Subject: Walking rover for an outdoor test yard

We fit out robot test sites, and a research institute has asked us for a battery-powered, six-legged walking rover for its yard of sand, gravel and loose stones. They study gaits, so every foot must go where the program puts it. Expect two rovers a year.

It has to walk at 5 m a minute or more, clear stones 100 mm high under its belly, manage 10° slopes up, down and across, and walk straight through our 700 mm gates. A front leg should hold out a 0.3 kg sample at full reach; we strap it to the foot by hand. The program must know each foot's load, from 15 N up to what it carries in walking.

One person lifts it, so 15 kg ready to go is the limit. With the legs off, the body goes into a case 700 mm long and 220 mm high inside. The case travels by van; allow for 5 g jolts. The yard is dusty, with light splashes, at 5 to 35 °C.

It must take what the institute already owns: two 14.4 V, 3.0 Ah NiMH packs, each 140.6 x 93 x 23.5 mm and 690 g, an M16 camera and an M18 rangefinder facing forward, and an M12 compass on top (camera and compass have a 1 mm flat along the barrel). One stop button must cut all motors while the sensors stay readable. Their technician wants to change a leg in the yard with hand tools within 15 minutes.

We can pay about 40,000 euros each. There is no money for tooling at two a year.

I take it that you have the usual small-series workshop with sheet metal, welding, turning, printing, milling and an electronics bench, and suppliers for castings, springs, mouldings, gears, extrusions and coatings.

Regards,
Project lead, test sites

**Design reasoning**

## What walking asks of one leg

One leg at a time is too slow: six steps of 1.1 s for a 120 mm stride give 1.1 m a minute. Two tripods in turn give 120 mm every 1.1 s, or 6.5 m a minute. The price is load, as the middle foot of a tripod carries half the rover. At the 15 kg limit that is 15 x 9.81 / 2 = 74 N, so each foot is designed for 75 N.

My specified mass is 11.5 kg. Adding up the links gives an estimate nearer 12.9 kg, so the drive sums use 12.9 kg, or 63 N on the middle foot.

## Fitting the gate and the case

The swing axes stand 168 mm apart and the soles on a 420 mm track. In mid-stride the knees are widest, about 610 mm overall.

| Choice | Taken | Alternative | Why it loses |
|---|---|---|---|
| Gait | two tripods | one leg at a time | 1.1 m a minute |
| Body | upright, 52 mm wide | laid flat, 140 mm wide | 610 + 88 = 698 mm in a 700 mm gate |
| Track | 420 mm | 480 mm | 63 N x 120 mm = 7.6 N m at the lift, above its rating all through the stride |
| Leg | three driven joints | two | the foot can't be placed freely |
| Lift drive | gear head and a last stage in the joint | 26 mm head alone | sold for 4.5 N m, 6.5 for a short time; the stride's ends ask 6.6 |
| Knee motor | along the thigh | across the knee | 89 mm long with its shaft, against a 70 mm fork; neighbouring knees would meet |
| Foot load | spring and linear potentiometer | motor current | friction in a 60% efficient head hides the load |

Hips are 245 mm apart along the body. With neighbouring legs at opposite ends of the stride, their knees pass with about 8 mm between them. Two pitches and a 90 mm hip block make 580 mm, hence a 600 mm body.

The packs set its height: 93 mm, plus a strap's feet on both sides, needs 118 mm. The room is 120 mm between two 10 mm rails. Two 8 mm plates, pocketed to a 2 mm skin, make a sandwich round a 36 mm frame, wide enough for the M18 rangefinder.

## Torque, axis by axis

All 18 joints use a 24 V, 6 W motor: 7.5 mN m rated, 10.5 mN m at the current limit.

- **Swing**, 400:1: 0.0075 x 400 x 0.6 = 1.8 N m. Up 10°, the middle foot pushes 12.9 x 9.81 x sin 10° / 2 = 11 N at 126 mm, or 1.4 N m.
- **Lift**, 500:1 and 3:1: 0.0075 x 500 x 0.6 x 3 x 0.93 = 6.3 N m, 8.8 at the peak. Mid-stride asks 63 N x 90 mm = 5.7 N m. At the stride's ends the lever is 104 mm and the need 6.6 N m, above the rating but under the peak.
- **Knee**, 600:1 and 2:1: 0.0075 x 600 x 0.6 x 2 x 0.95 = 5.1 N m, 7.2 at the peak. Mid-stride asks 63 N x 67.5 mm = 4.3 N m.

## Hips that swallow their motors

Each hip is a milled cross with two bores at right angles, 36 mm apart. Sleeves extend each bore and carry a 25 x 32 x 4 mm bearing at each end, with the gear motor inside. A foot load of 75 N at 140 mm from the swing axis is 10.5 N m; over bearings 92 mm apart, that is 114 N each.

The lift's last stage fits in its 44 mm drive collar. The planets' pins stand in the fixed sleeve and the 54-tooth ring turns the leg. At the peak each planet passes 8.8 / 0.0135 / 3 = 217 N to the ring. The sun floats, so the planets share the load.

## A knee with its motor in the thigh

A bevel pair of 12 and 24 teeth, module 1.25, turns the corner. At 7.2 N m and a mean radius of 12.5 mm the tooth force is about 570 N. The pinion therefore has two bearings of its own, and the gear head gives torque only.

## A foot that measures

The spring has 2 mm wire, 14 mm mean diameter and 12 coils: 79,000 x 2⁴ / (8 x 14³ x 12) = 4.8 N/mm. Set 2 mm short, with 15 mm of stroke, it covers 10 to 82 N. The aluminium plunger slides dry in a PTFE bush 69 mm long, as grease would hold the yard's sand.

## What two a year allows

With no tooling money, castings and mouldings are out, and nearly everything is cut from stock.

| Pieces | Material | Process and what it asks |
|---|---|---|
| Side plates | aluminium 6061-T6 | milled; pockets with 4 mm corners |
| Hip blocks, crosses, collars, knee flanges and housings | 6061-T6 | milled; bores that must align are cut in one set-up |
| Yokes, cheeks, bridges | aluminium 7075-T6 | milled |
| Sleeves, covers, cap rings, sensor discs, spacers, thighs, lower-leg and foot parts | 6061-T6 | turned, some then milled |
| Rails, end walls, knee covers; hip caps | acetal | milled; turned |
| Output hubs, knee shafts | stainless steel 303 | turned; hubs broached, shafts ground |
| Sun and planet gears | 16MnCr5 | hobbed, case-hardened, ground |
| Ring gears | 42CrMo4 | milled, teeth wire-eroded |
| Battery straps | aluminium 5052-H32 | laser-cut, bent |
| Guide bushes; foot springs | PTFE; spring steel | turned; coiled |
| Circuit boards | FR4 | etched, assembled |

Repetition serves the price: one sensor sleeve fits all 12 hip drives, and one potentiometer all 18 joints. Motors, bearings, bevel pairs, sensors, plugs and soles are bought.

## Leads and the stop circuit

Each leg has one 15-way plug at its hip block. Three 2 mm leads run from it behind the upright tube into the cross, with slack at each joint that they pass. The knee's lead goes on into the thigh, and a flat cable passes the knee motor. The foot's two leads plug in from outside.

The stop button and the controller's watchdog act on the coil of the motor relay. Logic and sensors are fed from ahead of that relay.

## Building and changing a leg

Sleeves, motors, leads, bearings and collars go into the hip first. Knee box, thigh and lower leg are built aside. The body is wired while it lies open, then closed, and the legs are hung on.

A leg comes off with four M3 screws and its plug, which has two M2 screws. A lower leg needs four M3 screws and a push plug. The lift drive lies one way round in three legs and the other way in three, so spares come in two builds.

## Check against the brief

| Target | Verdict |
|---|---|
| 15 kg | met: 11.5 kg specified, 12.9 kg by the link estimate; to be weighed |
| Case 700 x 220 mm | met: 605 mm over the camera, 190 mm over the aerial |
| 700 mm gate | met: about 610 mm |
| 100 mm under the belly | met: 130 mm nominal, about 120 mm where a foot carries 75 N, on firm ground. Not shown on sand, where 75 N on a 16 mm sole is 0.37 MPa: sinking must be measured there, and the soles widened if it passes 20 mm |
| 5 m a minute | to be tested: the gait gives 6.5, but a step asks 28°/s on average of a lift that gives 30, which leaves little for starting and stopping; at 5 m a minute it asks 21 |
| 10° slopes | up and down: to be tested. Across: not met on tripods, as the lower middle knee needs 73 N x 67.5 mm + 13 N x 213 mm = 7.7 N m, above its peak of 7.2; a gait with four feet down isn't in the program yet and must be added |
| 0.3 kg at full reach | met: 0.3 x 9.81 x 0.385 = 1.1 N m, plus about 1.3 for the leg, against 6.3 |
| Foot load from 15 N | to be tested: the spring covers 10 to 82 N along the leg, but friction in the guide shifts the reading, so each foot must be calibrated with rising and falling loads |
| Feet where the program puts them | not shown: 2° of backlash at 219 mm from the lift axis is about 8 mm; the whole error must be worked out, and the institute asked what it allows |
| Packs and sensors | met: a 140.6 mm pack in a 141 mm bay; threads or D-holes for the sensors |
| Stop, sensors alive | met by the circuit; to be tested on a stand |
| Leg change in 15 minutes | to be tested; the new leg's sensor zeros must be trimmed |
| Dust, splashes, 5 g jolts | to be tested |
| 5 to 35 °C | not met in full sun: the black rails have 0.5 mm to grow at each end, good for about 20 °C of warming, and sun may exceed that, as a 35 °C day alone takes 15 °C from a 20 °C workshop. Before release the gaps must grow to 1.6 mm, good for about 64 °C, as black acetal can pass 70 °C in the sun, 50 °C above the workshop; the rest is to be tested |
| 40,000 euros | not costed, which must be done before release; stock material and repeated parts serve it |

There are no brakes, so the rover may sink onto its belly without power, and onto a hand that is clearing a stone from under it. Before release the motor relay must lay a braking resistor across the motors' supply as it drops out, and a test must show that a hand can be drawn away in time. The model still lacks this resistor and still has the 0.5 mm gaps at the rails' ends.

Trade-offs that I accept: a wall of 1.8 mm beside the bevel wheel; and a lift that works above its rating at the stride's ends, as with half its time in the air it heats like √((6.6² + 1.3²) / 2) = 4.8 N m.

Still open: joint limits that only the controller keeps, which need hard stops unless an overrun spares the leads; about 2° of estimated backlash in the lift stage; and a lift above its rating all through the first step, which starts from a 480 mm track. That step's ends ask 63 N x 131 mm = 8.3 N m, so near the peak of 8.8 that the program must draw the feet in one at a time instead, with five down; this must be tried once the rover is weighed.

design.py (build123d, millimetres) builds the pieces and their assembly, and ends with product, the parts list, where each made piece names the folder of its shop programs. Its other words: bodies: what moves as one, the first standing still; joins: how the copies of a body hold; joints: a tree, each at 0 in the pose drawn; stops: copies that meet at the end of a range; couples: gears, screws, belts and cables; springs: their two ends; cables: drawn only; order: each copy with the way it comes from, and how far; show: about six seconds of the product at work; bends: pressed aside as the other moves; yearly: how many are made in a year; spec: the ratings, loads, sizes and flows of such a product; drives: what moves each axis; tools: tool points with their payload; balances: it walks, flies, swims or balances. Part 1 of 3:

FILE: design.py
"""Six-legged walking rover: a slim sandwich body on six legs of three driven joints and a sprung foot."""

import math
from collections import defaultdict
from typing import NamedTuple

from build123d import *


# Threads and screws
PITCH = {2: 0.4, 2.5: 0.45, 3: 0.5, 4: 0.7}
CLEARANCE = {2: 2.2, 2.5: 2.7, 3: 3.2, 4: 4.3}
SINK = {2: 4.5, 2.5: 5.6, 3: 6.7, 4: 9}  # heads of ISO 10642
FINE, RELIEF_L, RELIEF_DEPTH = 1, 2, 1.6  # pitch of the threads from M12 up, and their relief
PRESS, SEAT, SLIP, PLAY = 0.07, 0.008, 0.04, 0.1  # on the diameter: press fit, bearing seat, pilot, cover spigot
FLOAT, SNUG = 0.012, 0.02  # a seat in which a bearing's outer ring slides (H7), and a close sliding fit
LEAD = 0.3  # lead-in chamfer
# Screws in metal and the threads of the lower leg are set in medium threadlocker, which is not listed as a join
SCREWS = {
    "Plate screw": ("ISO7380", 4, 16), "Block screw": ("ISO7380", 4, 10), "Board screw": ("ISO7380", 2.5, 6), "Strap screw": ("ISO7380", 3, 5),
    "Hip motor screw": ("ISO4762", 2.5, 6), "Hub screw": ("ISO4762", 2.5, 6), "Cover screw": ("ISO10642", 2, 6), "Cap screw": ("ISO10642", 2, 8),
    "Lug screw": ("ISO10642", 3, 12), "Footing screw": ("ISO10642", 2.5, 8), "Knee motor screw": ("ISO7380", 2.5, 16), "Flange screw": ("ISO4762", 2.5, 16),
    "Knee cover screw": ("ISO7045", 2, 5), "Pivot screw": ("ISO10642", 3, 12), "Cheek screw": ("ISO10642", 3, 12), "Socket screw": ("ISO10642", 3, 12),
    "Wheel set screw": ("ISO4026", 4, 4), "Socket set screw": ("ISO4026", 3, 10), "Plug screw": ("ISO4762", 2, 10), "Lift motor screw": ("ISO4762", 2.5, 8),
}
BLACK_SCREWS = ("Lift motor screw", "Knee motor screw")  # alloy steel, class 12.9 and 10.9, shut in with their gears' grease; the others are stainless
DOG_SCREW, DOG, DOG_HOLE = (3, 4), (1.9, 1), 2  # ISO 4028 set screw, its dog point, and the hole or slot that this keys

# Body: x forward, z up, about its middle
BODY_L, BODY_W, BODY_H, BODY_R = 600, 52, 140, 3
PLATE_T, FRAME_T = 8, 10
FRAME_W = BODY_W - 2 * PLATE_T
ROOM_L, ROOM_H = BODY_L - 2 * FRAME_T, BODY_H - 2 * FRAME_T
FRAME_Z, WALL_X, RAIL_SCREW_X = (ROOM_H + FRAME_T) / 2, (ROOM_L + FRAME_T) / 2, 100
PLATE_SCREWS = [(x, z) for x in (-WALL_X, -RAIL_SCREW_X, RAIL_SCREW_X, WALL_X) for z in (-FRAME_Z, FRAME_Z)]
FRAME_TAP = 10
HIP_PITCH, HIP_Y = 245, 84
HIP_XS = (-HIP_PITCH, 0, HIP_PITCH)
BAY_X = HIP_PITCH / 2
SKIN, RIB_T, BAY_L, POCKET_R = 2, 4, 141, 4  # pockets inside the plates
WINDOW = (44, 68, 8)  # cable window behind each hip block
WEB, RAIL_WALL, RAIL_BOSS = 3, 4, 16  # the rails are channels
RAIL_REBATE, RAIL_GAP = (3, 1.5), 0.5  # their ends lap over the end walls, with room to grow in the sun
LID_SOLID = 90  # the top rail's ends, which take the switches and aerials
INLET_AT, INLET_D, INLET_PITCH, INLET_PAD = (212, -56), 12, 1.5, (24, 14)  # the charging socket

# Hip block
BLOCK_W, BLOCK_T, BLOCK_CHAMFER, BLOCK_EDGE = 90, 26, 5, 1
BLOCK_WALL, BLOCK_PAD, BLOCK_GUSSET = 2, 6, 14  # hollow
BLOCK_SCREWS, BLOCK_TAP = (78, 74), 10
DOWEL_D, DOWEL_L, DOWEL_IN, DOWEL_PITCH, DOWEL_HOLE, DOWEL_DEPTH = 3, 8, 5, 82, 2.98, 7
PLUG_AT, PLUG_SCREWS = (-27, 27), 18.2  # each leg plugs into a Micro-D socket (MIL-DTL-83513, 15 ways) that closes its block
PLUG_FLANGE, PLUG_NOSE, PLUG_HOOD, PLUG_BACK = (23.5, 7.6, 2.4), (12.3, 4.7, 4.7), (14, 10), 4
PLUG_SHELL, PLUG_SHELL_R = (14, 6.4, 4.95), 1.5  # the plug's shell passes the wall and slides over the socket's nose
PLUG_WALL, PLUG_RECESS, PLUG_SHELF = 5, 1, (-12, 20)  # the wall is as thick as mated flanges stand apart, under a recess in a corner shelf

# Hip: swing and lift have similar drives, but the lift's has one more planetary stage; lengths run along each axis from the middle of the cross
OFFSET, CROSS = 36, 35
CROSS_BORE, DRIVE_BORE, SENSOR_BORE = 30, 26.2, 28
CROSS_HOLE, CROSS_HOLE_AT, CABLE_PORT = 5, (19, 13), 10
PORT_LINER = (8, 3)  # its bore and length
CABLE_WAY, CABLE_WAY_Z, CABLE_WAY_END = 12, 1, 28  # from the back of the cross into the lift bore
WAY_LINER = (10.5, OFFSET - CROSS_BORE)  # its bore and length, in the web between the two bores
GROMMET_L, GROMMET_WALL, GROMMET_PITCH = 4.5, 1, 2.5  # closes the cable way round its three leads
SPAN = 44  # to the collars' inner faces
SPIGOT_L = 10
SLEEVE_DOG = (CROSS - SPIGOT_L) / 2  # where a dog screw holds the sensor sleeve
DRIVE_D, DRIVE_STOP = 28, 1
SENSOR_D, SENSOR_LIP = 32, (35, 2.3)
SENSOR_LEDGE = (12, 1.5)  # under the potentiometer
BEARING_BORE, BEARING_D, BEARING_W, BEARING_RING = 25, 32, 4, 27.6  # 6705
WAVE_D, WAVE_BORE, WAVE_T, WAVE_H, WAVE_FREE = 31.6, 28.4, 0.5, 1.2, 2.7  # wave washer behind the drive end's outer ring
RACE_GAP = 0.2
SHOULDER_D, SHOULDER_L = 27.4, 0.7
NOSE = SPAN + BEARING_W
HEAD_FACE, END_WALL = 42, 3  # gear head's face
COLLAR_D, COLLAR_W, COLLAR_EDGE = 44, 15, 1
COLLAR_BORE, COLLAR_WEB, COLLAR_CUP, COLLAR_PILOT = 30, (BEARING_W + WAVE_H, 9), 34, 22
COLLAR_FLANGE = 4
LUG_W, LUG_T, LUG_R, LUG_PITCH, LUG_TAP = 24, 6, 3, 14, 7
SWING_LUG, SWING_SCREW, LIFT_LUG = 49, 42, 36
HUB_D, HUB_T, HUB_BOSS, HUB_L, HUB_PCD = 27, 2.5, 12, 8.5, 22
COVER_T, COVER_PCD, COVER_SPIGOT, COVER_TAP = 2, 38, 0.8, 5
SKID_D, SKID_H, SKID_R = 31, 5, 3  # the dome under the swing drive
SKID_ROOM = (26, 4)
CAP_D, CAP_T, CAP_R, CAP_PCD, CAP_PILOT = 35, 4, 1, 27, 2
RING_D, RING_T, RING_R, RING_GAP, RING_BORE = 42, 5, 2.5, (39, 1), 18
DISC_D, DISC_T = 34, 2

# The lift's last planetary stage lies in its drive collar, packed with MoS2 grease: the sun floats on the gear shaft, the planets run on pins in the sleeve, the ring turns the collar
STAGE_MODULE, SUN_Z, PLANET_Z, PLANETS = 0.5, 18, 18, 3
SPUR_GAP, ANNULUS_GAP = (0.04, 1.25), (0.11, 1.6)  # the backlash that is taken off its teeth, and its root's depth in modules
ANNULUS_Z, PLANET_R = SUN_Z + 2 * PLANET_Z, STAGE_MODULE * (SUN_Z + PLANET_Z) / 2
PLANET_ANGLES = [360 * (k + 0.5) / PLANETS for k in range(PLANETS)]  # between the gear head's screws
CARRIER_FACE, CARRIER_BORE, CARRIER_SCREW, CARRIER_SINK = 50.5, 8.4, 47, 5.5  # the sleeve's nose; the screws' seats in it, and their counterbores
GEAR_W, GEAR_FLOAT, GEAR_EDGE = 7, 0.3, 0.2  # sun and planets: their width, their room to the nose, and the chamfer of their teeth
GEAR_FACE = CARRIER_FACE + GEAR_FLOAT
SUN_HUB = (7.6, 6)
PLANET_PIN, PLANET_PIN_HOLE, PLANET_BORE = (4, 14), 3.98, 4.03  # ISO 8734; its top is flush with the planet
PLANET_PIN_END = GEAR_FACE + GEAR_W
ANNULUS_W, ANNULUS_CORNER, ANNULUS_BORE = 7.5, 9, STAGE_MODULE * (ANNULUS_Z - 1.6)  # its outside is a rounded square; short teeth clear the planets' roots
ANNULUS_SEAT = COLLAR_W - COVER_SPIGOT - PLAY - ANNULUS_W  # from the collar's inner face

# Bought drives and sensors
MOTOR_D, MOTOR_L, MOTOR_PCD, MOTOR_BOSS = 22, 32, 17, (6, 1)
TERMINAL_D, TERMINAL_L, TERMINAL_PITCH, TERMINAL_HOLE = 1, 3.5, 16, 1.2
HIP_HEAD = dict(d=26, length=39, pilot=12, screw=2.5, screws=6, shaft=8, out=16, flats=2, flat=10, cut=1)  # 26 mm heads are sold for 4.5 N m, and 6.5 for a short time
LIFT_HEAD = HIP_HEAD | dict(screws=PLANETS, shaft=5, out=15.5, flat=13, cut=0.5)
KNEE_HEAD = dict(d=22, length=43, pilot=10, screw=2.5, screws=3, shaft=5, out=14, flats=1, flat=11, cut=0.5)
PILOT_L, HEAD_TAP = 2, 4
MOTOR_NM, MOTOR_PEAK_NM, MOTOR_RPM = 0.0075, 0.0105, 7600  # the peak is at the bridges' limit of 0.44 A
HEAD_EFFICIENCY, BEVEL_EFFICIENCY, STAGE_EFFICIENCY = 0.6, 0.95, 0.93
SWING_RATIO, LIFT_RATIO, KNEE_RATIO = 400, 500, 600  # of the heads alone
POT_D, POT_T, POT_ROTOR, POT_WIPER = 22, 5.5, 14, (18, 2, 3.5)
POT_BOSS, POT_LEAD_R, POT_FLAT = (3, 1.5), 8.5, 10  # its tail leaves by a boss; this clocks it in a hip, a flat on its rim in a knee
STEM_D, STEM_FLAT, STEM_END = 10, 1, 43
STEM_GRIP, STEM_SLIT = 0.04, (2.5, 12)  # a hip's stem is slit and that much too large, so that it springs into the rotor without play
STEM_FLAT_X, STEM_FLAT_L = STEM_D / 2 - STEM_FLAT + (SLIP + STEM_GRIP) / 2, POT_T + 1

# Thigh: lengths from the lift axis
THIGH = 158
YOKE_X, YOKE_T, YOKE_HUB, YOKE_SLOT, YOKE_SLOT_Y = 28, 7, 36, (18, 6), 31
LIFT_SCREW = YOKE_X + YOKE_T / 2
THIGH_D = 26
THIGH_BORE = 23.5
THIGH_ROOT = YOKE_X + YOKE_T
FOOTING_T, FOOTING_R, FOOTING_SCREWS, FOOTING_BLEND, FOOTING_SPIGOT = 3, 5, 26, 2, (25.5, 2)
ROOT_GROMMET_L, ROOT_LIP = 4, 1  # closes the tube and grips the knee's lead, captive between the spigot and a lip in the yoke
KNEE_HEAD_FACE, THIGH_NOSE, THIGH_END = 122, 135, 138.5  # the tube is solid from the gear head's face to its nose
RIBBON_HOLE, RIBBON_R, NOSE_RIBBON_R, BOX_RIBBON_R = 4, 11.2, 9.9, 12.5  # the flat cable runs straight through a hole in the nose and one in the housing
FLANGE_X, FLANGE_T, FLANGE_D = 130, 11, 51
FLANGE_BORE, FLANGE_SEAT = 24, THIGH_END - FLANGE_X
FLANGE_FIT = 0.04  # a light press: the nose is solid, and the flange's sides are thin
FLANGE_KEY, FLANGE_KEYWAYS = (3, 8), (1.8, 1.4)  # a DIN 6885 key clocks the flange: its side and length, and its keyways' depths in tube and flange
THIGH_LEAD = 1  # the tube's end tapers that far, so that the key is in before the seat grips
PIN_D, PIN_L, PIN_WALL, PIN_SLOT = 2, 16, 0.4, 0.24  # an ISO 8752 pin, across from the key, locks the flange on the tube
PIN_X, PIN_SUNK, PIN_DEPTH = 133, 1, 5  # blind in the tube, so that no dust reaches the bearings
BOX_X, BOX_H, BOX_W, BOX_D, BOX_R, BOX_BASE, BOX_BASE_R = FLANGE_X + FLANGE_T, 27, 49, 43, 8, 33, 12
BOX_SCREWS = (20, 36)
BOX_WALL, BOX_ROOM_R = 4, 4.5
BOX_STEPS = ((THIGH - BOX_X - POT_FLAT, 30), (24, 34))  # floor height and depth of the room, twice; the knee board lies on the upper steps
BOX_PILOT, BOX_WELL, BOX_WELL_Z = 2.2, 29, 2  # pilot in the flange, and the well round the pinion
BOX_NECK, BOX_SINK = (22, 4), 21.5  # the pinion's bearing is sunk under the wheel's rim: a neck below the pilot seats it, a counterbore takes its flange
BOX_SLOT, BOX_SLOT_Y = (32, 10), -7  # widens the room round the wheel's rim
BOX_RELIEF = (18.5, 0.3)  # under the flange of the knee bearing that floats
LIP_H, LIP_W, LIP_D, LIP_R = 6, 47, 41, 8
LID_T, LID_EDGE, LID_SCREW_H, LID_SCREW_PITCH = 2, 2, 3, 21
WIRE_HOLE, WIRE_HOLE_AT, WIRE_SLEEVE_L, WIRE_PITCH = 5, (11, 12), 6, 1.4  # the hole passes the plug of the foot's leads, and a split sleeve then grips them
F688_BORE, F688_D, F688_W, F688_RING, F688_FLANGE = 8, 16, 5, 10.6, (18, 1.1)  # knee bearings
F6800_BORE, F6800_D, F6800_W, F6800_RING, F6800_FLANGE = 10, 19, 5, 12.9, (21, 1)  # under the pinion's teeth
MR128_BORE, MR128_D, MR128_W, MR128_RING = 8, 12, 3.5, 9.1  # at the pinion's tail
PINION_TAIL, PINION_SEAT = KNEE_HEAD_FACE + END_WALL, BOX_X + F6800_FLANGE[1]
MODULE, PINION_Z, WHEEL_Z, FACE_W, BACKLASH = 1.25, 12, 24, 5.5, 0.1
SHIFT, PRESSURE_ANGLE = 0.35, 20  # the pinion's teeth stand out by that share of the module, the wheel's in
PINION_SHOULDER, PINION_JOURNAL_L, PINION_SOCKET, PINION_FIT = 11, 4, 12, 0.01  # the fit is m5, for its heavy load
WHEEL_HUB, WHEEL_SCREW = (18, 16), 13  # the hub's diameter; its end and its screw from the apex
WHEEL_BACK = (25, 10.5)  # the rim behind its teeth
SHAFT_AF, SHAFT_DRIVE, SHAFT_TAP = 6, 4.5, 9
SHAFT_SHOULDER = BOX_W / 2 + F688_FLANGE[1] - F688_W
SHAFT_END = BOX_W / 2 + F688_FLANGE[1] + SHAFT_DRIVE
SPACER_D, SPACER_NOSE, SPACER_L = 14, (10.5, 1), SHAFT_SHOULDER - WHEEL_HUB[1]  # behind the bevel wheel

# Fork: lengths from the knee axis
FORK_W, CHEEK_T, CHEEK_W, CHEEK_NOSE, CHEEK_END, CHEEK_R = 55, 6, 25, 11, 46, 3
CHEEK_NOSE_CHAMFER, CHEEK_BOSS, CHEEK_BOSS_H, CHEEK_SLOT, CHEEK_SLOT_X = 7, 18, 1.5, (19, 9), 23
CHEEK_BOSS_EDGE, CHEEK_RECESS, CHEEK_RECESS_DEPTH = 0.8, (23, 17, 3), 1.5
CHEEK_PAD, CHEEK_PAD_H, CHEEK_POCKET_R = 10.5, 0.5, 1.5
CHEEK_INNER = (FORK_W - BOX_W) / 2 - F688_FLANGE[1]
BRIDGE_X, BRIDGE_T, BRIDGE_W, BRIDGE_SCREWS = 39, 7, 22, 19
BRIDGE_RELIEF = (20, 3)
CRANK = 20

# Lower leg: lengths along it from the middle of the socket's mitre
SOCKET_D, SOCKET_TOP, SOCKET_L, SOCKET_RISE = 30, -1.5, 19, 1
SOCKET_HEAD, SOCKET_HEAD_D, SOCKET_HEAD_END = 26, 36, 6  # its square head, across flats and corners
SOCKET_FLATS_L = SOCKET_HEAD_END - SOCKET_TOP + LEAD  # they run just past the turned shoulder
SOCKET_THREAD, SOCKET_SPIGOT, SOCKET_TAP = 25, 8, 6
PORT_S, PORT_D, FOOT_BOOT = 13, 5, (9, 4)
FOOT_SOCKET_L, FOOT_NOSE, FOOT_NOSE_FLAT = 6, (3.6, 4), 0.4  # the boot is a plug, keyed by a flat; its socket sits on a step in the port
GROOVE_D, GROOVE_R = 4, 5.5  # the potentiometer's leads slide down it to the port
SHANK_D, SHANK_END, PLUNGER_D, STROKE = 27, 118, 21, 15
SHANK_BORE, SHANK_LIP, BUSH_SEAT, BUSH_L, PLUNGER_PLAY = 24, (21.6, 2), 23.8, 69, 0.08
PLUNGER_HEAD, PLUNGER_THREAD, PLUNGER_THREAD_L = (23, 3), 18, 8
PLUNGER_FLOOR, FOOT_FLOOR = 4, 2
BUSH_TOP = SHANK_END - SHANK_LIP[1] - BUSH_L
KEY_S, KEY_TURN, KEY_HOLE = 98, -135, 4  # a dog screw passes tube and bush, and runs in a slot of the plunger
KEY_SLOT = (STROKE + DOG_HOLE + 1, DOG_HOLE)
SPRING_WIRE, SPRING_D, SPRING_COILS, SPRING_FREE, SPRING_L, SPRING_SEAT = 2, 16, 12, 51, 49, (17, 22)  # 4.8 N/mm, from 10 to 82 N
SPRING_END = SPRING_SEAT[1] + SPRING_L
BUFFER_T = 3  # a rubber ring meets the plunger's head in the last millimetre of the stroke
GAUGE_D, GAUGE_L, GAUGE_TOP, GAUGE_ROD, GAUGE_THREAD_L = 9.5, 42, 9, 3, 5  # linear potentiometer
FOOT_TOP = SHANK_END + STROKE
FOOT_COLLAR, FOOT_NECK, FOOT_BARREL, FOOT_CHAMFER = (23.5, 6), (21, 7), (26, 27), (1.5, 2.5)
FOOT_BORE, TIP_THREAD, TIP_THREAD_L = 14, 22, 7
FOOT_L = FOOT_COLLAR[1] + FOOT_NECK[1] + FOOT_BARREL[1]
TIP_D, TIP_L, TIP_FLOOR = 18, 12, 6
SOLE_D, SOLE_T, SOLE_R, SOLE_STUD = 16, 2, 1, (4, 6)

# Inside the body
PACK, PACK_VOLTS = (140.6, 93, 23.5), 28.8
STRAP_T, STRAP_W, STRAP_R, STRAP_END, STRAP_SCREW, STRAP_PAD = 1, 30, 1, 59, 53.5, (16, 13)
FOAM, FOAM_T = (60, 30, 2), 1.4  # between strap and pack: as sold, and squeezed
BOARD_T, BOARD_R, BOARD_HOLE, BOARD_EDGE, POST_D, POST_TAP = 1.6, 2, 2.7, 4, 7, 5.1
LEG_BOARD, LEG_BOARD_Z = (64, 44), 30
POWER_BOARD, POWER_BOARD_AT = (120, 56), (-BAY_X, -24)
CONTROL_BOARD, CONTROL_BOARD_AT = (126, 104), (BAY_X, 0)
MOTOR_BOARD, MOTOR_BOARD_R = (14, 20), 4
KNEE_BOARD, KNEE_BOARD_Y = (33.6, 11), 6
UNIT, UNIT_SCREWS, UNIT_EAR = (30, 24, 9), 32, 1.6
UNITS_AT = {"Radio modem": (-BAY_X - 44, 32), "Video transmitter": (-BAY_X, 32)}
FRONT_PANEL = {"Camera": (45, 16), "Rangefinder": (18, 18)}  # height and thread in the front wall
TOP_PANEL = {"Stop button": (-268, 16), "Main switch": (-238, 12), "Modem aerial": (-212, 10), "Video aerial": (220, 10), "Compass": (265, 12)}  # place and thread in the top rail
PANEL, PANEL_DEPTH, PANEL_THREAD_L = FRONT_PANEL | TOP_PANEL, 20, 14
PANEL_NUTS = {"Camera": (19, 2.5), "Compass": (14, 2)}  # these two stand in D-holes, and are held by nuts: across flats, and thickness
PANEL_FLAT, PANEL_PLAY, PANEL_CORNER = 1, 0.3, 2  # the flat on their barrels, which faces up or forward; the D-hole's play and corners
# Sockets on the boards, in each board's own plane
LEG_SOCKETS = {"swing": (-15.5, -17.5), "lift": (-1, -17.5), "knee": (14.5, -17.5), "bus": (-8, 17.5), "power": (16, 17)}
POWER_SOCKETS = {"pack 1": (-44, -23), "pack 2": (-32.5, -23), "switch": (-21, -23), "charge": (-46, -2), "stop": (40, -22), "control": (54, 0),
                 **{f"leg {i}": (-30 + 13 * i, 21.5) for i in range(6)}}
CONTROL_SOCKETS = {**{f"leg {3 * row + i}": (-34 + 34 * i, 45 - 90 * row) for row in range(2) for i in range(3)}, "power": (-57, -28),
                   "Compass": (-57, -4), "Radio modem": (-57, 12), "Video transmitter": (-57, 28), "Camera": (57, 28), "Rangefinder": (57, 10)}
MOTOR_SOCKETS = {"harness": (3.5, 0), "flat": (-1.6, 0)}
KNEE_MOTOR_SOCKETS = {"harness": (2.2, 0), "flat": (-2.2, 0)}
KNEE_SOCKETS = {"flat": (-10.5, 0.1), "potentiometer": (0, -0.6), "foot": (9.5, -1)}
FLAT_MOUTH, SH_MOUTH = 4.6, 2.6  # from the middle of a socket's pads to its mouth

HARNESS_D, CORE_D, FOOT_LEAD_D, RIBBON_T, SUPPLY_D, BUS_T, COAX_D, BEND = 2, 0.7, 1.3, 0.3, 2.2, 1, 1.4, 3.3
SUPPLY_LANE, BUS_LANE = 14.5, 10  # above the left plate's inner face
SLACK_LOOP, SLACK_LEVEL = 29, 21  # half the width of the loop in the hip block, and how far it lies under the block's face
BIGHT_R, BIGHT_Y, BIGHT_ANGLE, BIGHT_START = 22.3, 19, 42, 17  # the knee's lead lies in a bight about the lift axis, between cross and yoke

# Gait, about the level body: a track lies between left and right soles; a beat is in seconds
WALK_HEIGHT, TRACK, STRIDE, STEP_HEIGHT, STEP_OUT, TREAD, BEAT = 200, 420, 120, 35, 10, 4, 0.55
RISE_TRACK = 480  # as near as the folded knees let it draw its feet in to get up
STEP_ORDER = (0, 1, 0, 1, 0, 1)  # a middle leg steps together with the corner legs of the other side

# Ranges, from the straight leg standing square to the body; within them the controller keeps a folded leg off the body and its neighbours
SWING_RANGE, LIFT_RANGE, KNEE_RANGE = (-50, 50), (-65, 85), (-90, 125)


class Leg(NamedTuple):
    name: str
    x: float
    side: int
    hand: int  # which way round the lift drive lies
    swing: float
    lift: float
    knee: float


RIDE, ROLL, NOSE_UP = 79, -2, 1.5
LEGS = [Leg("rear right", -HIP_PITCH, -1, 1, -34, 54.7, 103), Leg("middle right", 0, -1, 1, 7, 46.2, 93), Leg("front right", HIP_PITCH, -1, -1, 49, 49.1, 104),
        Leg("rear left", -HIP_PITCH, 1, -1, 19, 67.5, 116), Leg("middle left", 0, 1, -1, -1, 60.4, 108), Leg("front left", HIP_PITCH, 1, 1, -17, 49.3, 91)]


def turned(*points):
    """The half section of a round piece about z, from (diameter, z) corners."""
    with BuildSketch(Plane.XZ) as section:
        Polygon(*[(d / 2, z) for d, z in points], align=None)
    return section.sketch


def rim(part, d, z):
    """The round edge of that diameter at that height."""
    return part.edges().filter_by(GeomType.CIRCLE).filter_by(lambda e: abs(e.radius - d / 2) < 1e-3 and abs(e.arc_center.Z - z) < 1e-3)


def tapped(d, depth):
    """Blind tapped holes at the current locations."""
    Hole(d / 2, depth)
    Hole((d - PITCH[d]) / 2, depth + 2 * PITCH[d])


def sunk(d, depth):
    """Holes for countersunk screws at the current locations."""
    CounterSinkHole(CLEARANCE[d] / 2, SINK[d] / 2, depth, 90)


def flatted(d, flat, count=1):
    """A round section with a flat that faces +x, and a second across from it if there are two."""
    with BuildSketch() as section:
        Circle(d / 2)
        with PolarLocations(d - flat, count):
            Rectangle(d, d, mode=Mode.SUBTRACT)
    return section.sketch


def involute(angle):
    return math.tan(angle) - angle


def tooth_gap(teeth, inner=False):
    """One gap of a gear of the lift's stage, on +x: involute flanks and a round root."""
    pitch, pressure, out = STAGE_MODULE * teeth / 2, math.radians(PRESSURE_ANGLE), -1 if inner else 1
    base, (backlash, root) = pitch * math.cos(pressure), ANNULUS_GAP if inner else SPUR_GAP
    foot, mouth = max(base, pitch - (root - 0.25) * out * STAGE_MODULE), pitch + 1.2 * out * STAGE_MODULE

    def flank(r, side):
        half = (math.pi * STAGE_MODULE / 2 + backlash) / (2 * pitch) + out * (involute(math.acos(base / r)) - involute(pressure))
        return r * math.cos(half), side * r * math.sin(half)

    with BuildSketch() as gap:
        with BuildLine():
            sides = [ThreePointArc(*[flank(r, side) for r in (foot, pitch, mouth)]) for side in (-1, 1)]
            ThreePointArc(sides[0] @ 0, (pitch - root * out * STAGE_MODULE, 0), sides[1] @ 0)
            Line(sides[0] @ 1, sides[1] @ 1)
        make_face()
    return gap.sketch


def grid(dx, dy, at=(0, 0)):
    return [(at[0] + i * dx / 2, at[1] + j * dy / 2) for i, j in ((-1, -1), (1, -1), (1, 1), (-1, 1))]


def circle_of(pcd, count, start=0):
    return [(pcd / 2 * math.cos(a), pcd / 2 * math.sin(a)) for a in (math.radians(start + 360 * i / count) for i in range(count))]


def board_holes(size, at=(0, 0)):
    return grid(size[0] - 2 * BOARD_EDGE, size[1] - 2 * BOARD_EDGE, at)


def facing(origin, normal):
    return Plane(origin, z_dir=normal).location


# Hole patterns
BLOCK_HOLES = [p for x in HIP_XS for p in grid(*BLOCK_SCREWS, (x, 0))]
DOWEL_HOLES = [(x, s * DOWEL_PITCH / 2) for x in HIP_XS for s in (-1, 1)]
STRAP_HOLES = grid(2 * BAY_X, 2 * STRAP_SCREW)
POSTS = [*(p for x in HIP_XS for s in (-1, 1) for p in board_holes(LEG_BOARD, (x, s * LEG_BOARD_Z))), *board_holes(POWER_BOARD, POWER_BOARD_AT),
         *board_holes(CONTROL_BOARD, CONTROL_BOARD_AT), *((x, z + s * UNIT_SCREWS / 2) for x, z in UNITS_AT.values() for s in (-1, 1))]
INLET_HOLE = (-INLET_AT[0], INLET_AT[1])  # the right plate's x runs backward
RAIL_HOLES = [facing((x, s * FRAME_W / 2, FRAME_T / 2), (0, s, 0)) for x in (-RAIL_SCREW_X, RAIL_SCREW_X) for s in (-1, 1)]
WALL_HOLES = [facing((x, s * FRAME_W / 2, FRAME_T / 2), (0, s, 0)) for x in (-FRAME_Z, FRAME_Z) for s in (-1, 1)]
BLOCK_LUG_HOLES = [facing((x, y, HIP_Y - BODY_W / 2 - SWING_SCREW), (0, y, 0)) for x, y in grid(LUG_PITCH, 2 * SPAN)]
YOKE_END_HOLES = [facing((x, y, YOKE_T / 2), (0, y, 0)) for x, y in grid(LUG_PITCH, 2 * SPAN)]
BRIDGE_END_HOLES = [facing((x, y, BRIDGE_T / 2), (0, y, 0)) for x, y in grid(LUG_PITCH, FORK_W)]
PLUG_HOLES = [(s * PLUG_SCREWS / 2, 0) for s in (-1, 1)]
CROSS_DOG_HOLES = [facing((-CROSS / 2, 0, SLEEVE_DOG), (-1, 0, 0)), *(facing((OFFSET, s * SLEEVE_DOG, -CROSS / 2), (0, 0, -1)) for s in (-1, 1))]
HUB_HOLES, TERMINALS = circle_of(HUB_PCD, 6), circle_of(TERMINAL_PITCH, 2, 90)
COVER_HOLES, CAP_HOLES, DISC_HOLES = circle_of(COVER_PCD, 4), circle_of(CAP_PCD, 2), circle_of(CAP_PCD, 2, 90)
PLANET_PINS = circle_of(2 * PLANET_R, PLANETS, PLANET_ANGLES[0])
SOCKET_HOLES = [(0, -BRIDGE_SCREWS / 2), (0, BRIDGE_SCREWS / 2)]
MITRE = Rot(0, -CRANK, 0)


def motor_holes(head):
    return circle_of(MOTOR_PCD, head["screws"])


def pin_hole(d, z):
    return facing((0, d / 2, z), (0, 1, 0))


def key_seat(end):
    """The floor of the keyway at the thigh tube's end: x runs back along the tube, z outward."""
    return Plane((0, FLANGE_KEYWAYS[0] - THIGH_D / 2, end), (0, 0, -1), (0, -1, 0))


def key_outline():
    """Square at the origin, round at its far end."""
    side, length = FLANGE_KEY
    with BuildSketch() as outline:
        Rectangle(length - side / 2, side, align=(Align.MIN, Align.CENTER))
        with Locations((length - side / 2, 0)):
            Circle(side / 2)
    return outline.sketch


def panel_hole(name):
    """A thread, or a D-hole for what must stand square to the body."""
    with BuildSketch() as hole:
        if name in PANEL_NUTS:
            add(flatted(PANEL[name][1] + PANEL_PLAY, PANEL_FLAT + PANEL_PLAY / 2 - SLIP))
            fillet(hole.vertices().group_by(Axis.X)[-1], PANEL_CORNER)
        else:
            Circle(PANEL[name][1] / 2)
    return hole.sketch


def lid_holes(width, depth, z):
    """The six screws round the knee cover, on an outline of that size."""
    return [*(facing((x, y, z), (x, 0, 0)) for x, y in grid(depth, LID_SCREW_PITCH)), *(facing((0, s * width / 2, z), (0, s, 0)) for s in (-1, 1))]


# Body


def side_plate(pads=(), posts=()):
    """Outer face on z = 0, pocketed from the inside between a rim and four ribs."""
    with BuildPart() as plate:
        with BuildSketch():
            RectangleRounded(BODY_L, BODY_H, BODY_R)
        extrude(amount=PLATE_T)
        with BuildSketch(Plane.XY.offset(SKIN)) as bays:
            Rectangle(ROOM_L, ROOM_H)
            with Locations([(s * BAY_X + t * (BAY_L + RIB_T) / 2, 0) for s in (-1, 1) for t in (-1, 1)]):
                Rectangle(RIB_T, BODY_H, mode=Mode.SUBTRACT)
            for at, size in pads:
                with Locations(at):
                    Rectangle(*size, mode=Mode.SUBTRACT)
            fillet(bays.vertices(), POCKET_R)
            if posts:
                with Locations(posts):
                    Circle(POST_D / 2, mode=Mode.SUBTRACT)
        extrude(amount=PLATE_T, mode=Mode.SUBTRACT)
        with BuildSketch():
            with Locations([(x, 0) for x in HIP_XS]):
                RectangleRounded(*WINDOW)
        extrude(amount=PLATE_T, mode=Mode.SUBTRACT)
        with Locations(PLATE_SCREWS + BLOCK_HOLES):
            Hole(CLEARANCE[4] / 2)
        with Locations(DOWEL_HOLES):
            Hole((DOWEL_D + SLIP) / 2)
    return plate.part


def make_right_plate():
    pads = [((x, math.copysign(ROOM_H / 2, y)), (STRAP_PAD[0], 2 * STRAP_PAD[1])) for x, y in STRAP_HOLES]
    pads.append(((INLET_HOLE[0] + RIB_T / 2, -ROOM_H / 2), (INLET_PAD[0] + RIB_T + 2, 2 * INLET_PAD[1])))
    with BuildPart() as plate:
        add(side_plate(pads))
        with Locations(INLET_HOLE):
            Hole(INLET_D / 2)
        with Locations(Plane.XY.offset(PLATE_T)), Locations(STRAP_HOLES):
            tapped(3, POST_TAP)
    return plate.part


def make_left_plate():
    with BuildPart() as plate:
        add(side_plate(posts=POSTS))
        with Locations(Plane.XY.offset(PLATE_T)), Locations(POSTS):
            tapped(2.5, POST_TAP)
    return plate.part


def rail(solid):
    """A channel with solid ends and a bridge at each pair of screws; its outer skin, on z = 0, laps over the end walls."""
    with BuildPart() as bar:
        with BuildSketch():
            Rectangle(ROOM_L - 2 * RAIL_GAP, FRAME_W)
        extrude(amount=FRAME_T)
        with BuildSketch():
            Rectangle(ROOM_L + 2 * (RAIL_REBATE[0] - RAIL_GAP), FRAME_W)
        extrude(amount=RAIL_REBATE[1])
        with BuildSketch(Plane.XY.offset(WEB)) as channel:
            Rectangle(ROOM_L - 2 * solid, FRAME_W - 2 * RAIL_WALL)
            with Locations((-RAIL_SCREW_X, 0), (RAIL_SCREW_X, 0)):
                Rectangle(RAIL_BOSS, FRAME_W, mode=Mode.SUBTRACT)
            fillet(channel.vertices(), POCKET_R + 2)
        extrude(amount=FRAME_T, mode=Mode.SUBTRACT)
        with Locations(RAIL_HOLES):
            tapped(4, FRAME_TAP)
    return bar.part


def make_rail():
    return rail(RAIL_WALL)


def make_top_rail():
    with BuildPart() as top:
        add(rail(LID_SOLID))
        for name, (x, _) in TOP_PANEL.items():
            extrude(Pos(x, 0) * panel_hole(name), FRAME_T, mode=Mode.SUBTRACT)
    return top.part


def end_wall():
    """Upright along x, outer face on z = 0; a rebate in each end bears a rail."""
    with BuildPart() as wall:
        with BuildSketch():
            Rectangle(BODY_H, FRAME_W)
        extrude(amount=FRAME_T)
        fillet(wall.edges().filter_by(Axis.Y).group_by(Axis.Z)[0], BODY_R)
        with BuildSketch(Plane.XY.offset(FRAME_T)), GridLocations(BODY_H, 0, 2, 1):
            Rectangle(2 * RAIL_REBATE[1], FRAME_W)
        extrude(amount=-RAIL_REBATE[0], mode=Mode.SUBTRACT)
        with Locations(WALL_HOLES):
            tapped(4, FRAME_TAP)
    return wall.part


def make_rear_wall():
    with BuildPart() as wall:
        add(end_wall())
        with BuildSketch(Plane.XY.offset(WEB)):
            RectangleRounded(ROOM_H - 2 * RAIL_WALL, FRAME_W - 2 * RAIL_WALL, POCKET_R + 2)
        extrude(amount=FRAME_T, mode=Mode.SUBTRACT)
    return wall.part


def make_front_wall():
    with BuildPart() as wall:
        add(end_wall())
        for name, (height, _) in FRONT_PANEL.items():
            extrude(Pos(height, 0) * panel_hole(name), FRAME_T, mode=Mode.SUBTRACT)
    return wall.part


def make_hip_block():
    """Stands on z = 0, open toward the plate; the swing collars' lugs lie on its top and bottom."""
    x, y, pad = BLOCK_W / 2 - BLOCK_WALL, SPAN - BLOCK_WALL, BLOCK_PAD - BLOCK_WALL
    quarter = [(x, y - BLOCK_GUSSET), (x - BLOCK_GUSSET, y), (LUG_W / 2 + pad, y), (LUG_W / 2, y - pad)]
    half = quarter + [(-u, v) for u, v in reversed(quarter)]
    beside_shelf = quarter + [(PLUG_SHELF[0], y - pad), PLUG_SHELF, (-x, PLUG_SHELF[1])]
    with BuildPart() as block:
        with BuildSketch() as outline:
            Rectangle(BLOCK_W, 2 * SPAN)
            chamfer(outline.vertices(), BLOCK_CHAMFER)
        extrude(amount=BLOCK_T)
        chamfer(block.edges().group_by(Axis.Z)[-1], BLOCK_EDGE)
        for upper, wall in ((half, PLUG_WALL + PLUG_RECESS), (beside_shelf, BLOCK_WALL)):
            with BuildSketch() as room:
                Polygon(*upper, *[(-u, -v) for u, v in half], align=None)
                fillet(room.vertices(), POCKET_R + 2)
            extrude(amount=BLOCK_T - wall, mode=Mode.SUBTRACT)
        with BuildSketch(), Locations(PLUG_AT):
            RectangleRounded(PLUG_FLANGE[0] + 2 * PLAY, PLUG_FLANGE[1] + 2 * PLAY, BOARD_R + 3 * PLAY)
        extrude(amount=BLOCK_T - PLUG_WALL, mode=Mode.SUBTRACT)
        with BuildSketch(), Locations(PLUG_AT):
            RectangleRounded(PLUG_SHELL[0] + 4 * PLAY, PLUG_SHELL[1] + 4 * PLAY, PLUG_SHELL_R + 3 * PLAY)
            with Locations(PLUG_HOLES):
                Circle(CLEARANCE[2] / 2)
        extrude(amount=BLOCK_T, mode=Mode.SUBTRACT)
        with Locations(grid(*BLOCK_SCREWS)):
            tapped(4, BLOCK_TAP)
        with GridLocations(0, DOWEL_PITCH, 1, 2):
            Hole(DOWEL_HOLE / 2, DOWEL_DEPTH)
        with Locations(BLOCK_LUG_HOLES):
            Hole(3 / 2, BLOCK_PAD + 1)
    return block.part


def make_battery_strap():
    """A hat section over the pack, its feet on z = 0.."""
    rise, half = PACK[2] + FOAM_T - (PLATE_T - SKIN), PACK[1] / 2 + PLAY
    inside = [(STRAP_END, 0), (half, 0), (half, rise), (-half, rise), (-half, 0), (-STRAP_END, 0)]
    outside = [(-STRAP_END, STRAP_T), (-half - STRAP_T, STRAP_T), (-half - STRAP_T, rise + STRAP_T), (half + STRAP_T, rise + STRAP_T), (half + STRAP_T, STRAP_T), (STRAP_END, STRAP_T)]
    with BuildPart() as strap:
        with BuildSketch(Plane.XZ) as section:
            Polygon(*inside, *outside, align=None)
            for corners, radius in ((inside[2:4] + outside[1::3], STRAP_R), (outside[2:4] + inside[1::3], STRAP_R + STRAP_T)):
                fillet([v for v in section.vertices() if any(math.dist((v.X, v.Y), c) < 1e-6 for c in corners)], radius)
        extrude(amount=STRAP_W / 2, both=True)
        with GridLocations(2 * STRAP_SCREW, 0, 2, 1):
            Hole(CLEARANCE[3] / 2)
    return strap.part


def board(size, holes, d=BOARD_HOLE, radius=BOARD_R):
    with BuildPart() as pcb:
        with BuildSketch():
            RectangleRounded(*size, radius)
            if holes:
                with Locations(holes):
                    Circle(d / 2, mode=Mode.SUBTRACT)
        extrude(amount=BOARD_T)
    return pcb.part


def make_leg_board():
    return board(LEG_BOARD, board_holes(LEG_BOARD))


def make_power_board():
    return board(POWER_BOARD, board_holes(POWER_BOARD))


def make_controller_board():
    return board(CONTROL_BOARD, board_holes(CONTROL_BOARD))


def make_motor_board():
    """Soldered on a hip motor's terminals."""
    return board(MOTOR_BOARD, TERMINALS, TERMINAL_HOLE, MOTOR_BOARD_R)


def make_knee_motor_board():
    """Soldered on the knee motor's terminals."""
    return board(MOTOR_BOARD, TERMINALS, TERMINAL_HOLE, MOTOR_BOARD_R)


def make_knee_board():
    """Joins the knee's potentiometer and the foot's leads to the flat cable."""
    return board(KNEE_BOARD, ())


# Hip


def make_hip_cross():
    """Swing axis along z, lift axis along y; a drive sleeve is pressed into one end of each bore, and a sensor sleeve slides into the other."""
    lift = Plane.XZ.shift_origin((OFFSET, 0, 0))
    with BuildPart() as cross:
        Cylinder(CROSS / 2, CROSS)
        Box(OFFSET, CROSS, CROSS, align=(Align.MIN, Align.CENTER, Align.CENTER))
        with Locations(lift):
            Cylinder(CROSS / 2, CROSS)
        with Locations(Plane.XY, lift):
            Hole(CROSS_BORE / 2)
        chamfer(cross.edges().filter_by(GeomType.CIRCLE).filter_by(lambda e: abs(e.radius - CROSS_BORE / 2) < 1e-3), LEAD)
        with Locations(Plane.XZ), Locations(CROSS_HOLE_AT, (CROSS_HOLE_AT[0], -CROSS_HOLE_AT[1])):
            Hole(CROSS_HOLE / 2)
        with BuildSketch(Plane.YZ.offset(CABLE_WAY_END)), Locations((0, CABLE_WAY_Z)):
            Circle(CABLE_WAY / 2)
        extrude(amount=-CABLE_WAY_END - CROSS, mode=Mode.SUBTRACT)
        with BuildSketch(Plane.YZ.offset(OFFSET)):
            Circle(CABLE_PORT / 2)
        extrude(amount=CROSS, mode=Mode.SUBTRACT)
        with Locations(CROSS_DOG_HOLES):
            Hole(DOG_SCREW[0] / 2, DOG_SCREW[1])
    return cross.part


def drive_sleeve(end, *nose):
    """Holds the gear motor by its face and carries the drive collar's bearing; `nose` is its bore from that end down to the gear head's pilot."""
    spigot, journal, root = CROSS_BORE + PRESS, BEARING_BORE + SEAT, CROSS / 2
    with BuildPart() as sleeve:
        revolve(turned((DRIVE_BORE, root - SPIGOT_L), (spigot, root - SPIGOT_L), (spigot, root), (SENSOR_D, root), (SENSOR_D, root + DRIVE_STOP), (DRIVE_D, root + DRIVE_STOP),
                       (DRIVE_D, SPAN - SHOULDER_L), (SHOULDER_D, SPAN), (journal, SPAN), (journal, end), *nose, (HIP_HEAD["pilot"] + SLIP, HEAD_FACE), (DRIVE_BORE, HEAD_FACE)))
        chamfer(rim(sleeve, spigot, root - SPIGOT_L) + rim(sleeve, journal, end) + rim(sleeve, DRIVE_BORE, root - SPIGOT_L), LEAD)
    return sleeve.part


def make_drive_sleeve():
    wall = HEAD_FACE + END_WALL
    with BuildPart() as sleeve:
        add(drive_sleeve(NOSE, (POT_D, NOSE), (POT_D, wall), (HIP_HEAD["pilot"] + SLIP, wall)))
        with Locations(Plane.XY.offset(wall)), Locations(motor_holes(HIP_HEAD)):
            Hole(CLEARANCE[HIP_HEAD["screw"]] / 2, END_WALL)
    return sleeve.part


def make_lift_drive_sleeve():
    """Its thick nose is the planets' carrier."""
    step, wall = HEAD_FACE + PILOT_L + LEAD, CARRIER_FACE - HEAD_FACE
    with BuildPart() as sleeve:
        add(drive_sleeve(CARRIER_FACE, (CARRIER_BORE, CARRIER_FACE), (CARRIER_BORE, step), (LIFT_HEAD["pilot"] + SLIP, step)))
        with Locations(Plane.XY.offset(CARRIER_FACE)):
            with Locations(motor_holes(LIFT_HEAD)):
                CounterBoreHole(CLEARANCE[LIFT_HEAD["screw"]] / 2, CARRIER_SINK / 2, CARRIER_FACE - CARRIER_SCREW, wall)
            with Locations(PLANET_PINS):
                CounterSinkHole(PLANET_PIN_HOLE / 2, PLANET_PIN_HOLE / 2 + LEAD, wall, 90)
    return sleeve.part


def make_sensor_sleeve():
    """Holds the potentiometer and carries the sensor collar's bearing; one dog screw clocks it, and frees it when the motor is changed."""
    spigot, journal, root, lip, seat, pot = CROSS_BORE - SNUG, BEARING_BORE + SEAT, CROSS / 2, SPAN - SHOULDER_L, NOSE - POT_T, POT_D + SLIP
    with BuildPart() as sleeve:
        revolve(turned((SENSOR_BORE, root - SPIGOT_L), (spigot, root - SPIGOT_L), (spigot, root), (SENSOR_D, root), (SENSOR_D, lip - SENSOR_LIP[1]), (SENSOR_LIP[0], lip - SENSOR_LIP[1]),
                       (SENSOR_LIP[0], lip), (SHOULDER_D, lip), (SHOULDER_D, SPAN), (journal, SPAN), (journal, NOSE), (pot, NOSE), (pot, seat),
                       (SENSOR_LEDGE[0], seat), (SENSOR_LEDGE[0], seat - SENSOR_LEDGE[1]), (SENSOR_BORE, seat - SENSOR_LEDGE[1])))
        chamfer(rim(sleeve, spigot, root - SPIGOT_L) + rim(sleeve, journal, NOSE) + rim(sleeve, pot, NOSE), LEAD)
        with Locations((POT_LEAD_R, 0, seat)):
            Hole((POT_BOSS[0] + PLAY) / 2, SENSOR_LEDGE[1])
        with Locations(facing((spigot / 2, 0, SLEEVE_DOG), (1, 0, 0))):
            Hole(DOG_HOLE / 2, 2 * DOG[1])
    return sleeve.part

def collar(lug, screws, seat, edge):
    """Inner face on z = 0, with a lug along +x and a seat in which the bearing's outer ring slides."""
    with BuildPart() as ring:
        with BuildSketch() as outline:
            Rectangle(lug, LUG_W, align=(Align.MIN, Align.CENTER))
            fillet(outline.vertices().group_by(Axis.X)[-1], LUG_R)
            Circle(COLLAR_D / 2)
            fillet(outline.vertices().filter_by_position(Axis.X, 0, COLLAR_D / 2), LUG_R + 1)  # a cutter's radius
        extrude(amount=LUG_T)
        with BuildSketch():
            Circle(COLLAR_D / 2)
        extrude(amount=COLLAR_W)
        Hole((BEARING_D + FLOAT) / 2, seat)
        chamfer(rim(ring, BEARING_D + FLOAT, 0), LEAD)
        chamfer(rim(ring, COLLAR_D, COLLAR_W), edge)
        with Locations((screws, -LUG_PITCH / 2, LUG_T), (screws, LUG_PITCH / 2, LUG_T)):
            sunk(3, LUG_T)
    return ring.part


def drive_collar(lug, screws):
    """A shoulder backs the wave washer; the cover is screwed to its outer face."""
    with BuildPart() as ring:
        add(collar(lug, screws, COLLAR_WEB[0], LEAD))
        with Locations(Plane.XY.offset(COLLAR_W)), Locations(COVER_HOLES):
            tapped(2, COVER_TAP)
    return ring.part


def sensor_collar(lug, screws):
    """Its shoulder locates the axis; an inner flange takes the cap that turns the potentiometer."""
    with BuildPart() as ring:
        add(collar(lug, screws, BEARING_W, COLLAR_EDGE))
        Hole(COLLAR_BORE / 2, COLLAR_W - COLLAR_FLANGE)
        Hole(COLLAR_PILOT / 2)
        with Locations(Plane.XY.offset(COLLAR_W)), Locations(CAP_HOLES):
            Hole(2 / 2, COLLAR_FLANGE)
    return ring.part


def make_swing_drive_collar():
    """A web takes the output hub; the cover closes the cup over it."""
    with BuildPart() as ring:
        add(drive_collar(SWING_LUG, SWING_SCREW))
        Hole(HUB_BOSS / 2)
        with Locations(HUB_HOLES):
            Hole(2.5 / 2)
        with Locations(Plane.XY.offset(COLLAR_W)):
            Hole(COLLAR_CUP / 2, COLLAR_W - COLLAR_WEB[1])
    return ring.part


def make_swing_sensor_collar():
    return sensor_collar(SWING_LUG, SWING_SCREW)


def make_lift_drive_collar():
    """The four flats of its pocket take the ring gear's torque, and centre the cover."""
    with BuildPart() as ring:
        add(drive_collar(LIFT_LUG, LIFT_SCREW))
        Hole(WAVE_BORE / 2)
        with BuildSketch(Plane.XY.offset(ANNULUS_SEAT)):
            RectangleRounded(COLLAR_CUP, COLLAR_CUP, ANNULUS_CORNER)
        extrude(amount=COLLAR_W, mode=Mode.SUBTRACT)
    return ring.part


def make_lift_sensor_collar():
    return sensor_collar(LIFT_LUG, LIFT_SCREW)


def make_output_hub():
    """Its flange lies on z = 0."""
    pilot, low = HUB_BOSS - SLIP, COLLAR_WEB[0] - COLLAR_WEB[1]
    with BuildPart() as hub:
        revolve(turned((0, low), (pilot, low), (pilot, 0), (HUB_D, 0), (HUB_D, HUB_T), (HUB_BOSS, HUB_T), (HUB_BOSS, low + HUB_L), (0, low + HUB_L)))
        chamfer(rim(hub, pilot, low) + rim(hub, HUB_BOSS, low + HUB_L), LEAD)
        extrude(flatted(HIP_HEAD["shaft"] + SNUG, HIP_HEAD["cut"], HIP_HEAD["flats"]), HUB_L, both=True, mode=Mode.SUBTRACT)
        with Locations(HUB_HOLES):
            Hole(CLEARANCE[2.5] / 2)
    return hub.part


def spur_gear(teeth, *hub):
    """Its teeth stand on z = 0, over its hub if it has one; a gap lies on +x."""
    tip = STAGE_MODULE * (teeth + 2)
    with BuildPart() as gear:
        revolve(turned((0, hub[0][1] if hub else 0), *hub, (tip, 0), (tip, GEAR_W), (0, GEAR_W)))
        chamfer(rim(gear, tip, 0) + rim(gear, tip, GEAR_W), GEAR_EDGE)
        with BuildSketch(), PolarLocations(0, teeth):
            add(tooth_gap(teeth))
        extrude(amount=GEAR_W, mode=Mode.SUBTRACT)
    return gear.part


def sun_bore():
    return flatted(LIFT_HEAD["shaft"] + PLAY, LIFT_HEAD["cut"], LIFT_HEAD["flats"])


def make_sun_gear():
    """Loose on the gear shaft's two flats, so that it centres itself between the planets."""
    d, length = SUN_HUB
    with BuildPart() as sun:
        add(spur_gear(SUN_Z, (d, -length), (d, 0)))
        chamfer(rim(sun, d, -length), LEAD)
        extrude(sun_bore(), GEAR_W + length, both=True, mode=Mode.SUBTRACT)
    return sun.part


def make_planet_gear():
    """Runs greased on its hardened pin, between the sleeve's nose and the cover.."""
    with BuildPart() as planet:
        add(spur_gear(PLANET_Z))
        Hole(PLANET_BORE / 2)
        chamfer(rim(planet, PLANET_BORE, 0) + rim(planet, PLANET_BORE, GEAR_W), LEAD)
    return planet.part


def make_ring_gear():
    """Its square outside keys it in the lift's drive collar."""
    with BuildPart() as ring:
        with BuildSketch():
            RectangleRounded(COLLAR_CUP - PLAY, COLLAR_CUP - PLAY, ANNULUS_CORNER)
            Circle(ANNULUS_BORE / 2, mode=Mode.SUBTRACT)
        extrude(amount=ANNULUS_W)
        chamfer(ring.faces().filter_by(Axis.Z).edges(), LEAD)
        with BuildSketch(), PolarLocations(0, ANNULUS_Z):
            add(tooth_gap(ANNULUS_Z, inner=True))
        extrude(amount=ANNULUS_W, mode=Mode.SUBTRACT)
    return ring.part


def make_end_cover():
    spigot = COLLAR_CUP - PLAY
    with BuildPart() as cover:
        revolve(turned((0, -COVER_SPIGOT), (spigot, -COVER_SPIGOT), (spigot, 0), (COLLAR_D, 0), (COLLAR_D, COVER_T), (0, COVER_T)))
        chamfer(rim(cover, spigot, -COVER_SPIGOT) + rim(cover, COLLAR_D, COVER_T), LEAD)
        with Locations(Plane.XY.offset(COVER_T)), Locations(COVER_HOLES):
            sunk(2, COVER_T + COVER_SPIGOT)
    return cover.part


def make_skid_cover():
    """The end cover of the swing drive, domed to slide over stones."""
    spigot, top = COLLAR_CUP - PLAY, COVER_T + SKID_H
    with BuildPart() as cover:
        revolve(turned((SKID_ROOM[0], -COVER_SPIGOT), (spigot, -COVER_SPIGOT), (spigot, 0), (COLLAR_D, 0), (COLLAR_D, COVER_T), (SKID_D, COVER_T), (SKID_D, top), (0, top),
                       (0, SKID_ROOM[1]), SKID_ROOM))
        fillet(rim(cover, SKID_D, top), SKID_R)
        chamfer(rim(cover, spigot, -COVER_SPIGOT) + rim(cover, COLLAR_D, COVER_T), LEAD)
        with Locations(Plane.XY.offset(COVER_T)), Locations(COVER_HOLES):
            sunk(2, COVER_T + COVER_SPIGOT)
    return cover.part


def stem_flat(end):
    """What is milled off the end of a stem, so that it turns the potentiometer."""
    with BuildSketch(Plane.XY.offset(end)) as cut, Locations((STEM_FLAT_X, 0)):
        Rectangle(STEM_D, STEM_D, align=(Align.MIN, Align.CENTER))
    return cut.sketch


def stem_slit(end):
    with BuildSketch(Plane.XY.offset(end)) as cut:
        Rectangle(STEM_SLIT[0], 2 * STEM_D)
    return cut.sketch


def make_hip_cap():
    stem, pilot, end = STEM_D + STEM_GRIP, COLLAR_PILOT - PLAY, STEM_END - SPAN - COLLAR_W
    with BuildPart() as cap:
        revolve(turned((0, end), (stem, end), (stem, -CAP_PILOT), (pilot, -CAP_PILOT), (pilot, 0), (CAP_D, 0), (CAP_D, CAP_T), (0, CAP_T)))
        fillet(rim(cap, CAP_D, CAP_T), CAP_R)
        chamfer(rim(cap, stem, end) + rim(cap, pilot, -CAP_PILOT), LEAD)
        extrude(stem_flat(end), STEM_FLAT_L, mode=Mode.SUBTRACT)
        extrude(stem_slit(end), STEM_SLIT[1], mode=Mode.SUBTRACT)
        with Locations(Plane.XY.offset(CAP_T)), Locations(CAP_HOLES):
            sunk(2, CAP_T)
    return cap.part


def make_cap_ring():
    pilot, floor = COLLAR_PILOT - PLAY, RING_T - DISC_T
    with BuildPart() as ring:
        revolve(turned((RING_BORE, -CAP_PILOT), (pilot, -CAP_PILOT), (pilot, 0), (RING_GAP[0], 0), RING_GAP, (RING_D, RING_GAP[1]), (RING_D, RING_T),
                       (DISC_D, RING_T), (DISC_D, floor), (RING_BORE, floor)))
        fillet(rim(ring, RING_D, RING_T), RING_R)
        chamfer(rim(ring, pilot, -CAP_PILOT) + rim(ring, DISC_D, RING_T), LEAD)
        with Locations(CAP_HOLES):
            Hole(CLEARANCE[2] / 2)
    return ring.part


def make_sensor_disc():
    stem, disc, end = STEM_D + STEM_GRIP, DISC_D - PLAY, STEM_END - SPAN - COLLAR_W - RING_T + DISC_T
    with BuildPart() as part:
        revolve(turned((0, end), (stem, end), (stem, 0), (disc, 0), (disc, DISC_T), (0, DISC_T)))
        chamfer(rim(part, stem, end) + rim(part, disc, DISC_T), LEAD)
        extrude(stem_flat(end), STEM_FLAT_L, mode=Mode.SUBTRACT)
        extrude(stem_slit(end), STEM_SLIT[1], mode=Mode.SUBTRACT)
        with Locations(Plane.XY.offset(DISC_T)), Locations(DISC_HOLES):
            sunk(2, DISC_T)
    return part.part


# Thigh: z runs along it, y along the lift and knee axes


def make_yoke():
    step = (YOKE_HUB - LUG_W) / 2
    side = [(LUG_W / 2, -SPAN), (LUG_W / 2, -YOKE_HUB / 2 - step / 2), (YOKE_HUB / 2, -YOKE_HUB / 2 + step / 2),
            (YOKE_HUB / 2, YOKE_HUB / 2 - step / 2), (LUG_W / 2, YOKE_HUB / 2 + step / 2), (LUG_W / 2, SPAN)]
    with BuildPart() as yoke:
        with BuildSketch() as outline:
            Polygon(*side, *[(-x, -y) for x, y in side], align=None)
            fillet(outline.vertices().filter_by_position(Axis.Y, -YOKE_HUB, YOKE_HUB), FOOTING_R + 1)
            Circle(THIGH_BORE / 2, mode=Mode.SUBTRACT)
            with GridLocations(0, 2 * YOKE_SLOT_Y, 1, 2):
                SlotOverall(*YOKE_SLOT, rotation=90, mode=Mode.SUBTRACT)
        extrude(amount=YOKE_T)
        with Locations(Plane.XY.offset(YOKE_T)):
            Hole(FOOTING_SPIGOT[0] / 2, YOKE_T - ROOT_LIP)
        chamfer(rim(yoke, FOOTING_SPIGOT[0], YOKE_T) + rim(yoke, THIGH_BORE, 0), LEAD)
        with Locations(grid(FOOTING_SCREWS, FOOTING_SCREWS)):
            Hole(2.5 / 2)
        with Locations(YOKE_END_HOLES):
            tapped(3, LUG_TAP)
    return yoke.part


def make_thigh_tube():
    """Turned in one with its footing; its nose holds the knee's gear motor and the pinion's tail bearing."""
    spigot, pilot, seat = FOOTING_SPIGOT[0] - SLIP, KNEE_HEAD["pilot"] + SLIP, MR128_D - SEAT
    face, tail, nose, end = (x - THIGH_ROOT for x in (KNEE_HEAD_FACE, PINION_TAIL, THIGH_NOSE, THIGH_END))
    with BuildPart() as tube:
        with BuildSketch():
            RectangleRounded(YOKE_HUB, YOKE_HUB, FOOTING_R)
        extrude(amount=FOOTING_T)
        revolve(turned((0, -FOOTING_SPIGOT[1]), (spigot, -FOOTING_SPIGOT[1]), (spigot, 0), (THIGH_D, 0), (THIGH_D, end - THIGH_LEAD), (THIGH_D - 2 * LEAD, end), (0, end)))
        fillet(rim(tube, THIGH_D, FOOTING_T), FOOTING_BLEND)
        chamfer(rim(tube, spigot, -FOOTING_SPIGOT[1]), LEAD)
        Hole(THIGH_BORE / 2, face)
        Hole(pilot / 2)
        with Locations(Plane.XY.offset(end)):
            Hole(FLANGE_BORE / 2, end - nose)
            Hole(seat / 2, end - tail)
        chamfer(rim(tube, seat, nose), LEAD)
        with Locations(Plane.XY.offset(nose)):
            with Locations(motor_holes(KNEE_HEAD)):
                Hole(CLEARANCE[KNEE_HEAD["screw"]] / 2, nose - face)
            with Locations((-NOSE_RIBBON_R, 0)):
                Hole(RIBBON_HOLE / 2, nose - face)
        extrude(key_seat(end) * key_outline(), FLANGE_KEY[0], mode=Mode.SUBTRACT)
        with Locations(pin_hole(THIGH_D, PIN_X - THIGH_ROOT)):
            Hole(PIN_D / 2, PIN_DEPTH)
        with Locations(Plane.XY.offset(FOOTING_T)), Locations(grid(FOOTING_SCREWS, FOOTING_SCREWS)):
            sunk(2.5, FOOTING_T)
    return tube.part


def make_knee_flange():
    with BuildPart() as flange:
        with BuildSketch():
            Circle(FLANGE_D / 2)
            Rectangle(BOX_BASE, FLANGE_D + 2, mode=Mode.INTERSECT)
        extrude(amount=FLANGE_T)
        Hole((THIGH_D - FLANGE_FIT) / 2, FLANGE_SEAT)
        Hole(FLANGE_BORE / 2)
        chamfer(rim(flange, THIGH_D - FLANGE_FIT, 0) + rim(flange, FLANGE_BORE, FLANGE_T), LEAD)
        with BuildSketch():
            Rectangle(FLANGE_KEY[0] + SNUG, THIGH_D / 2 + FLANGE_KEYWAYS[1], align=(Align.CENTER, Align.MAX))
        extrude(amount=FLANGE_T, mode=Mode.SUBTRACT)
        with Locations(grid(*BOX_SCREWS)):
            Hole(CLEARANCE[2.5] / 2)
        with Locations(pin_hole(FLANGE_D, PIN_X - FLANGE_X)):
            Hole(PIN_D / 2, FLANGE_D / 2)
    return flange.part
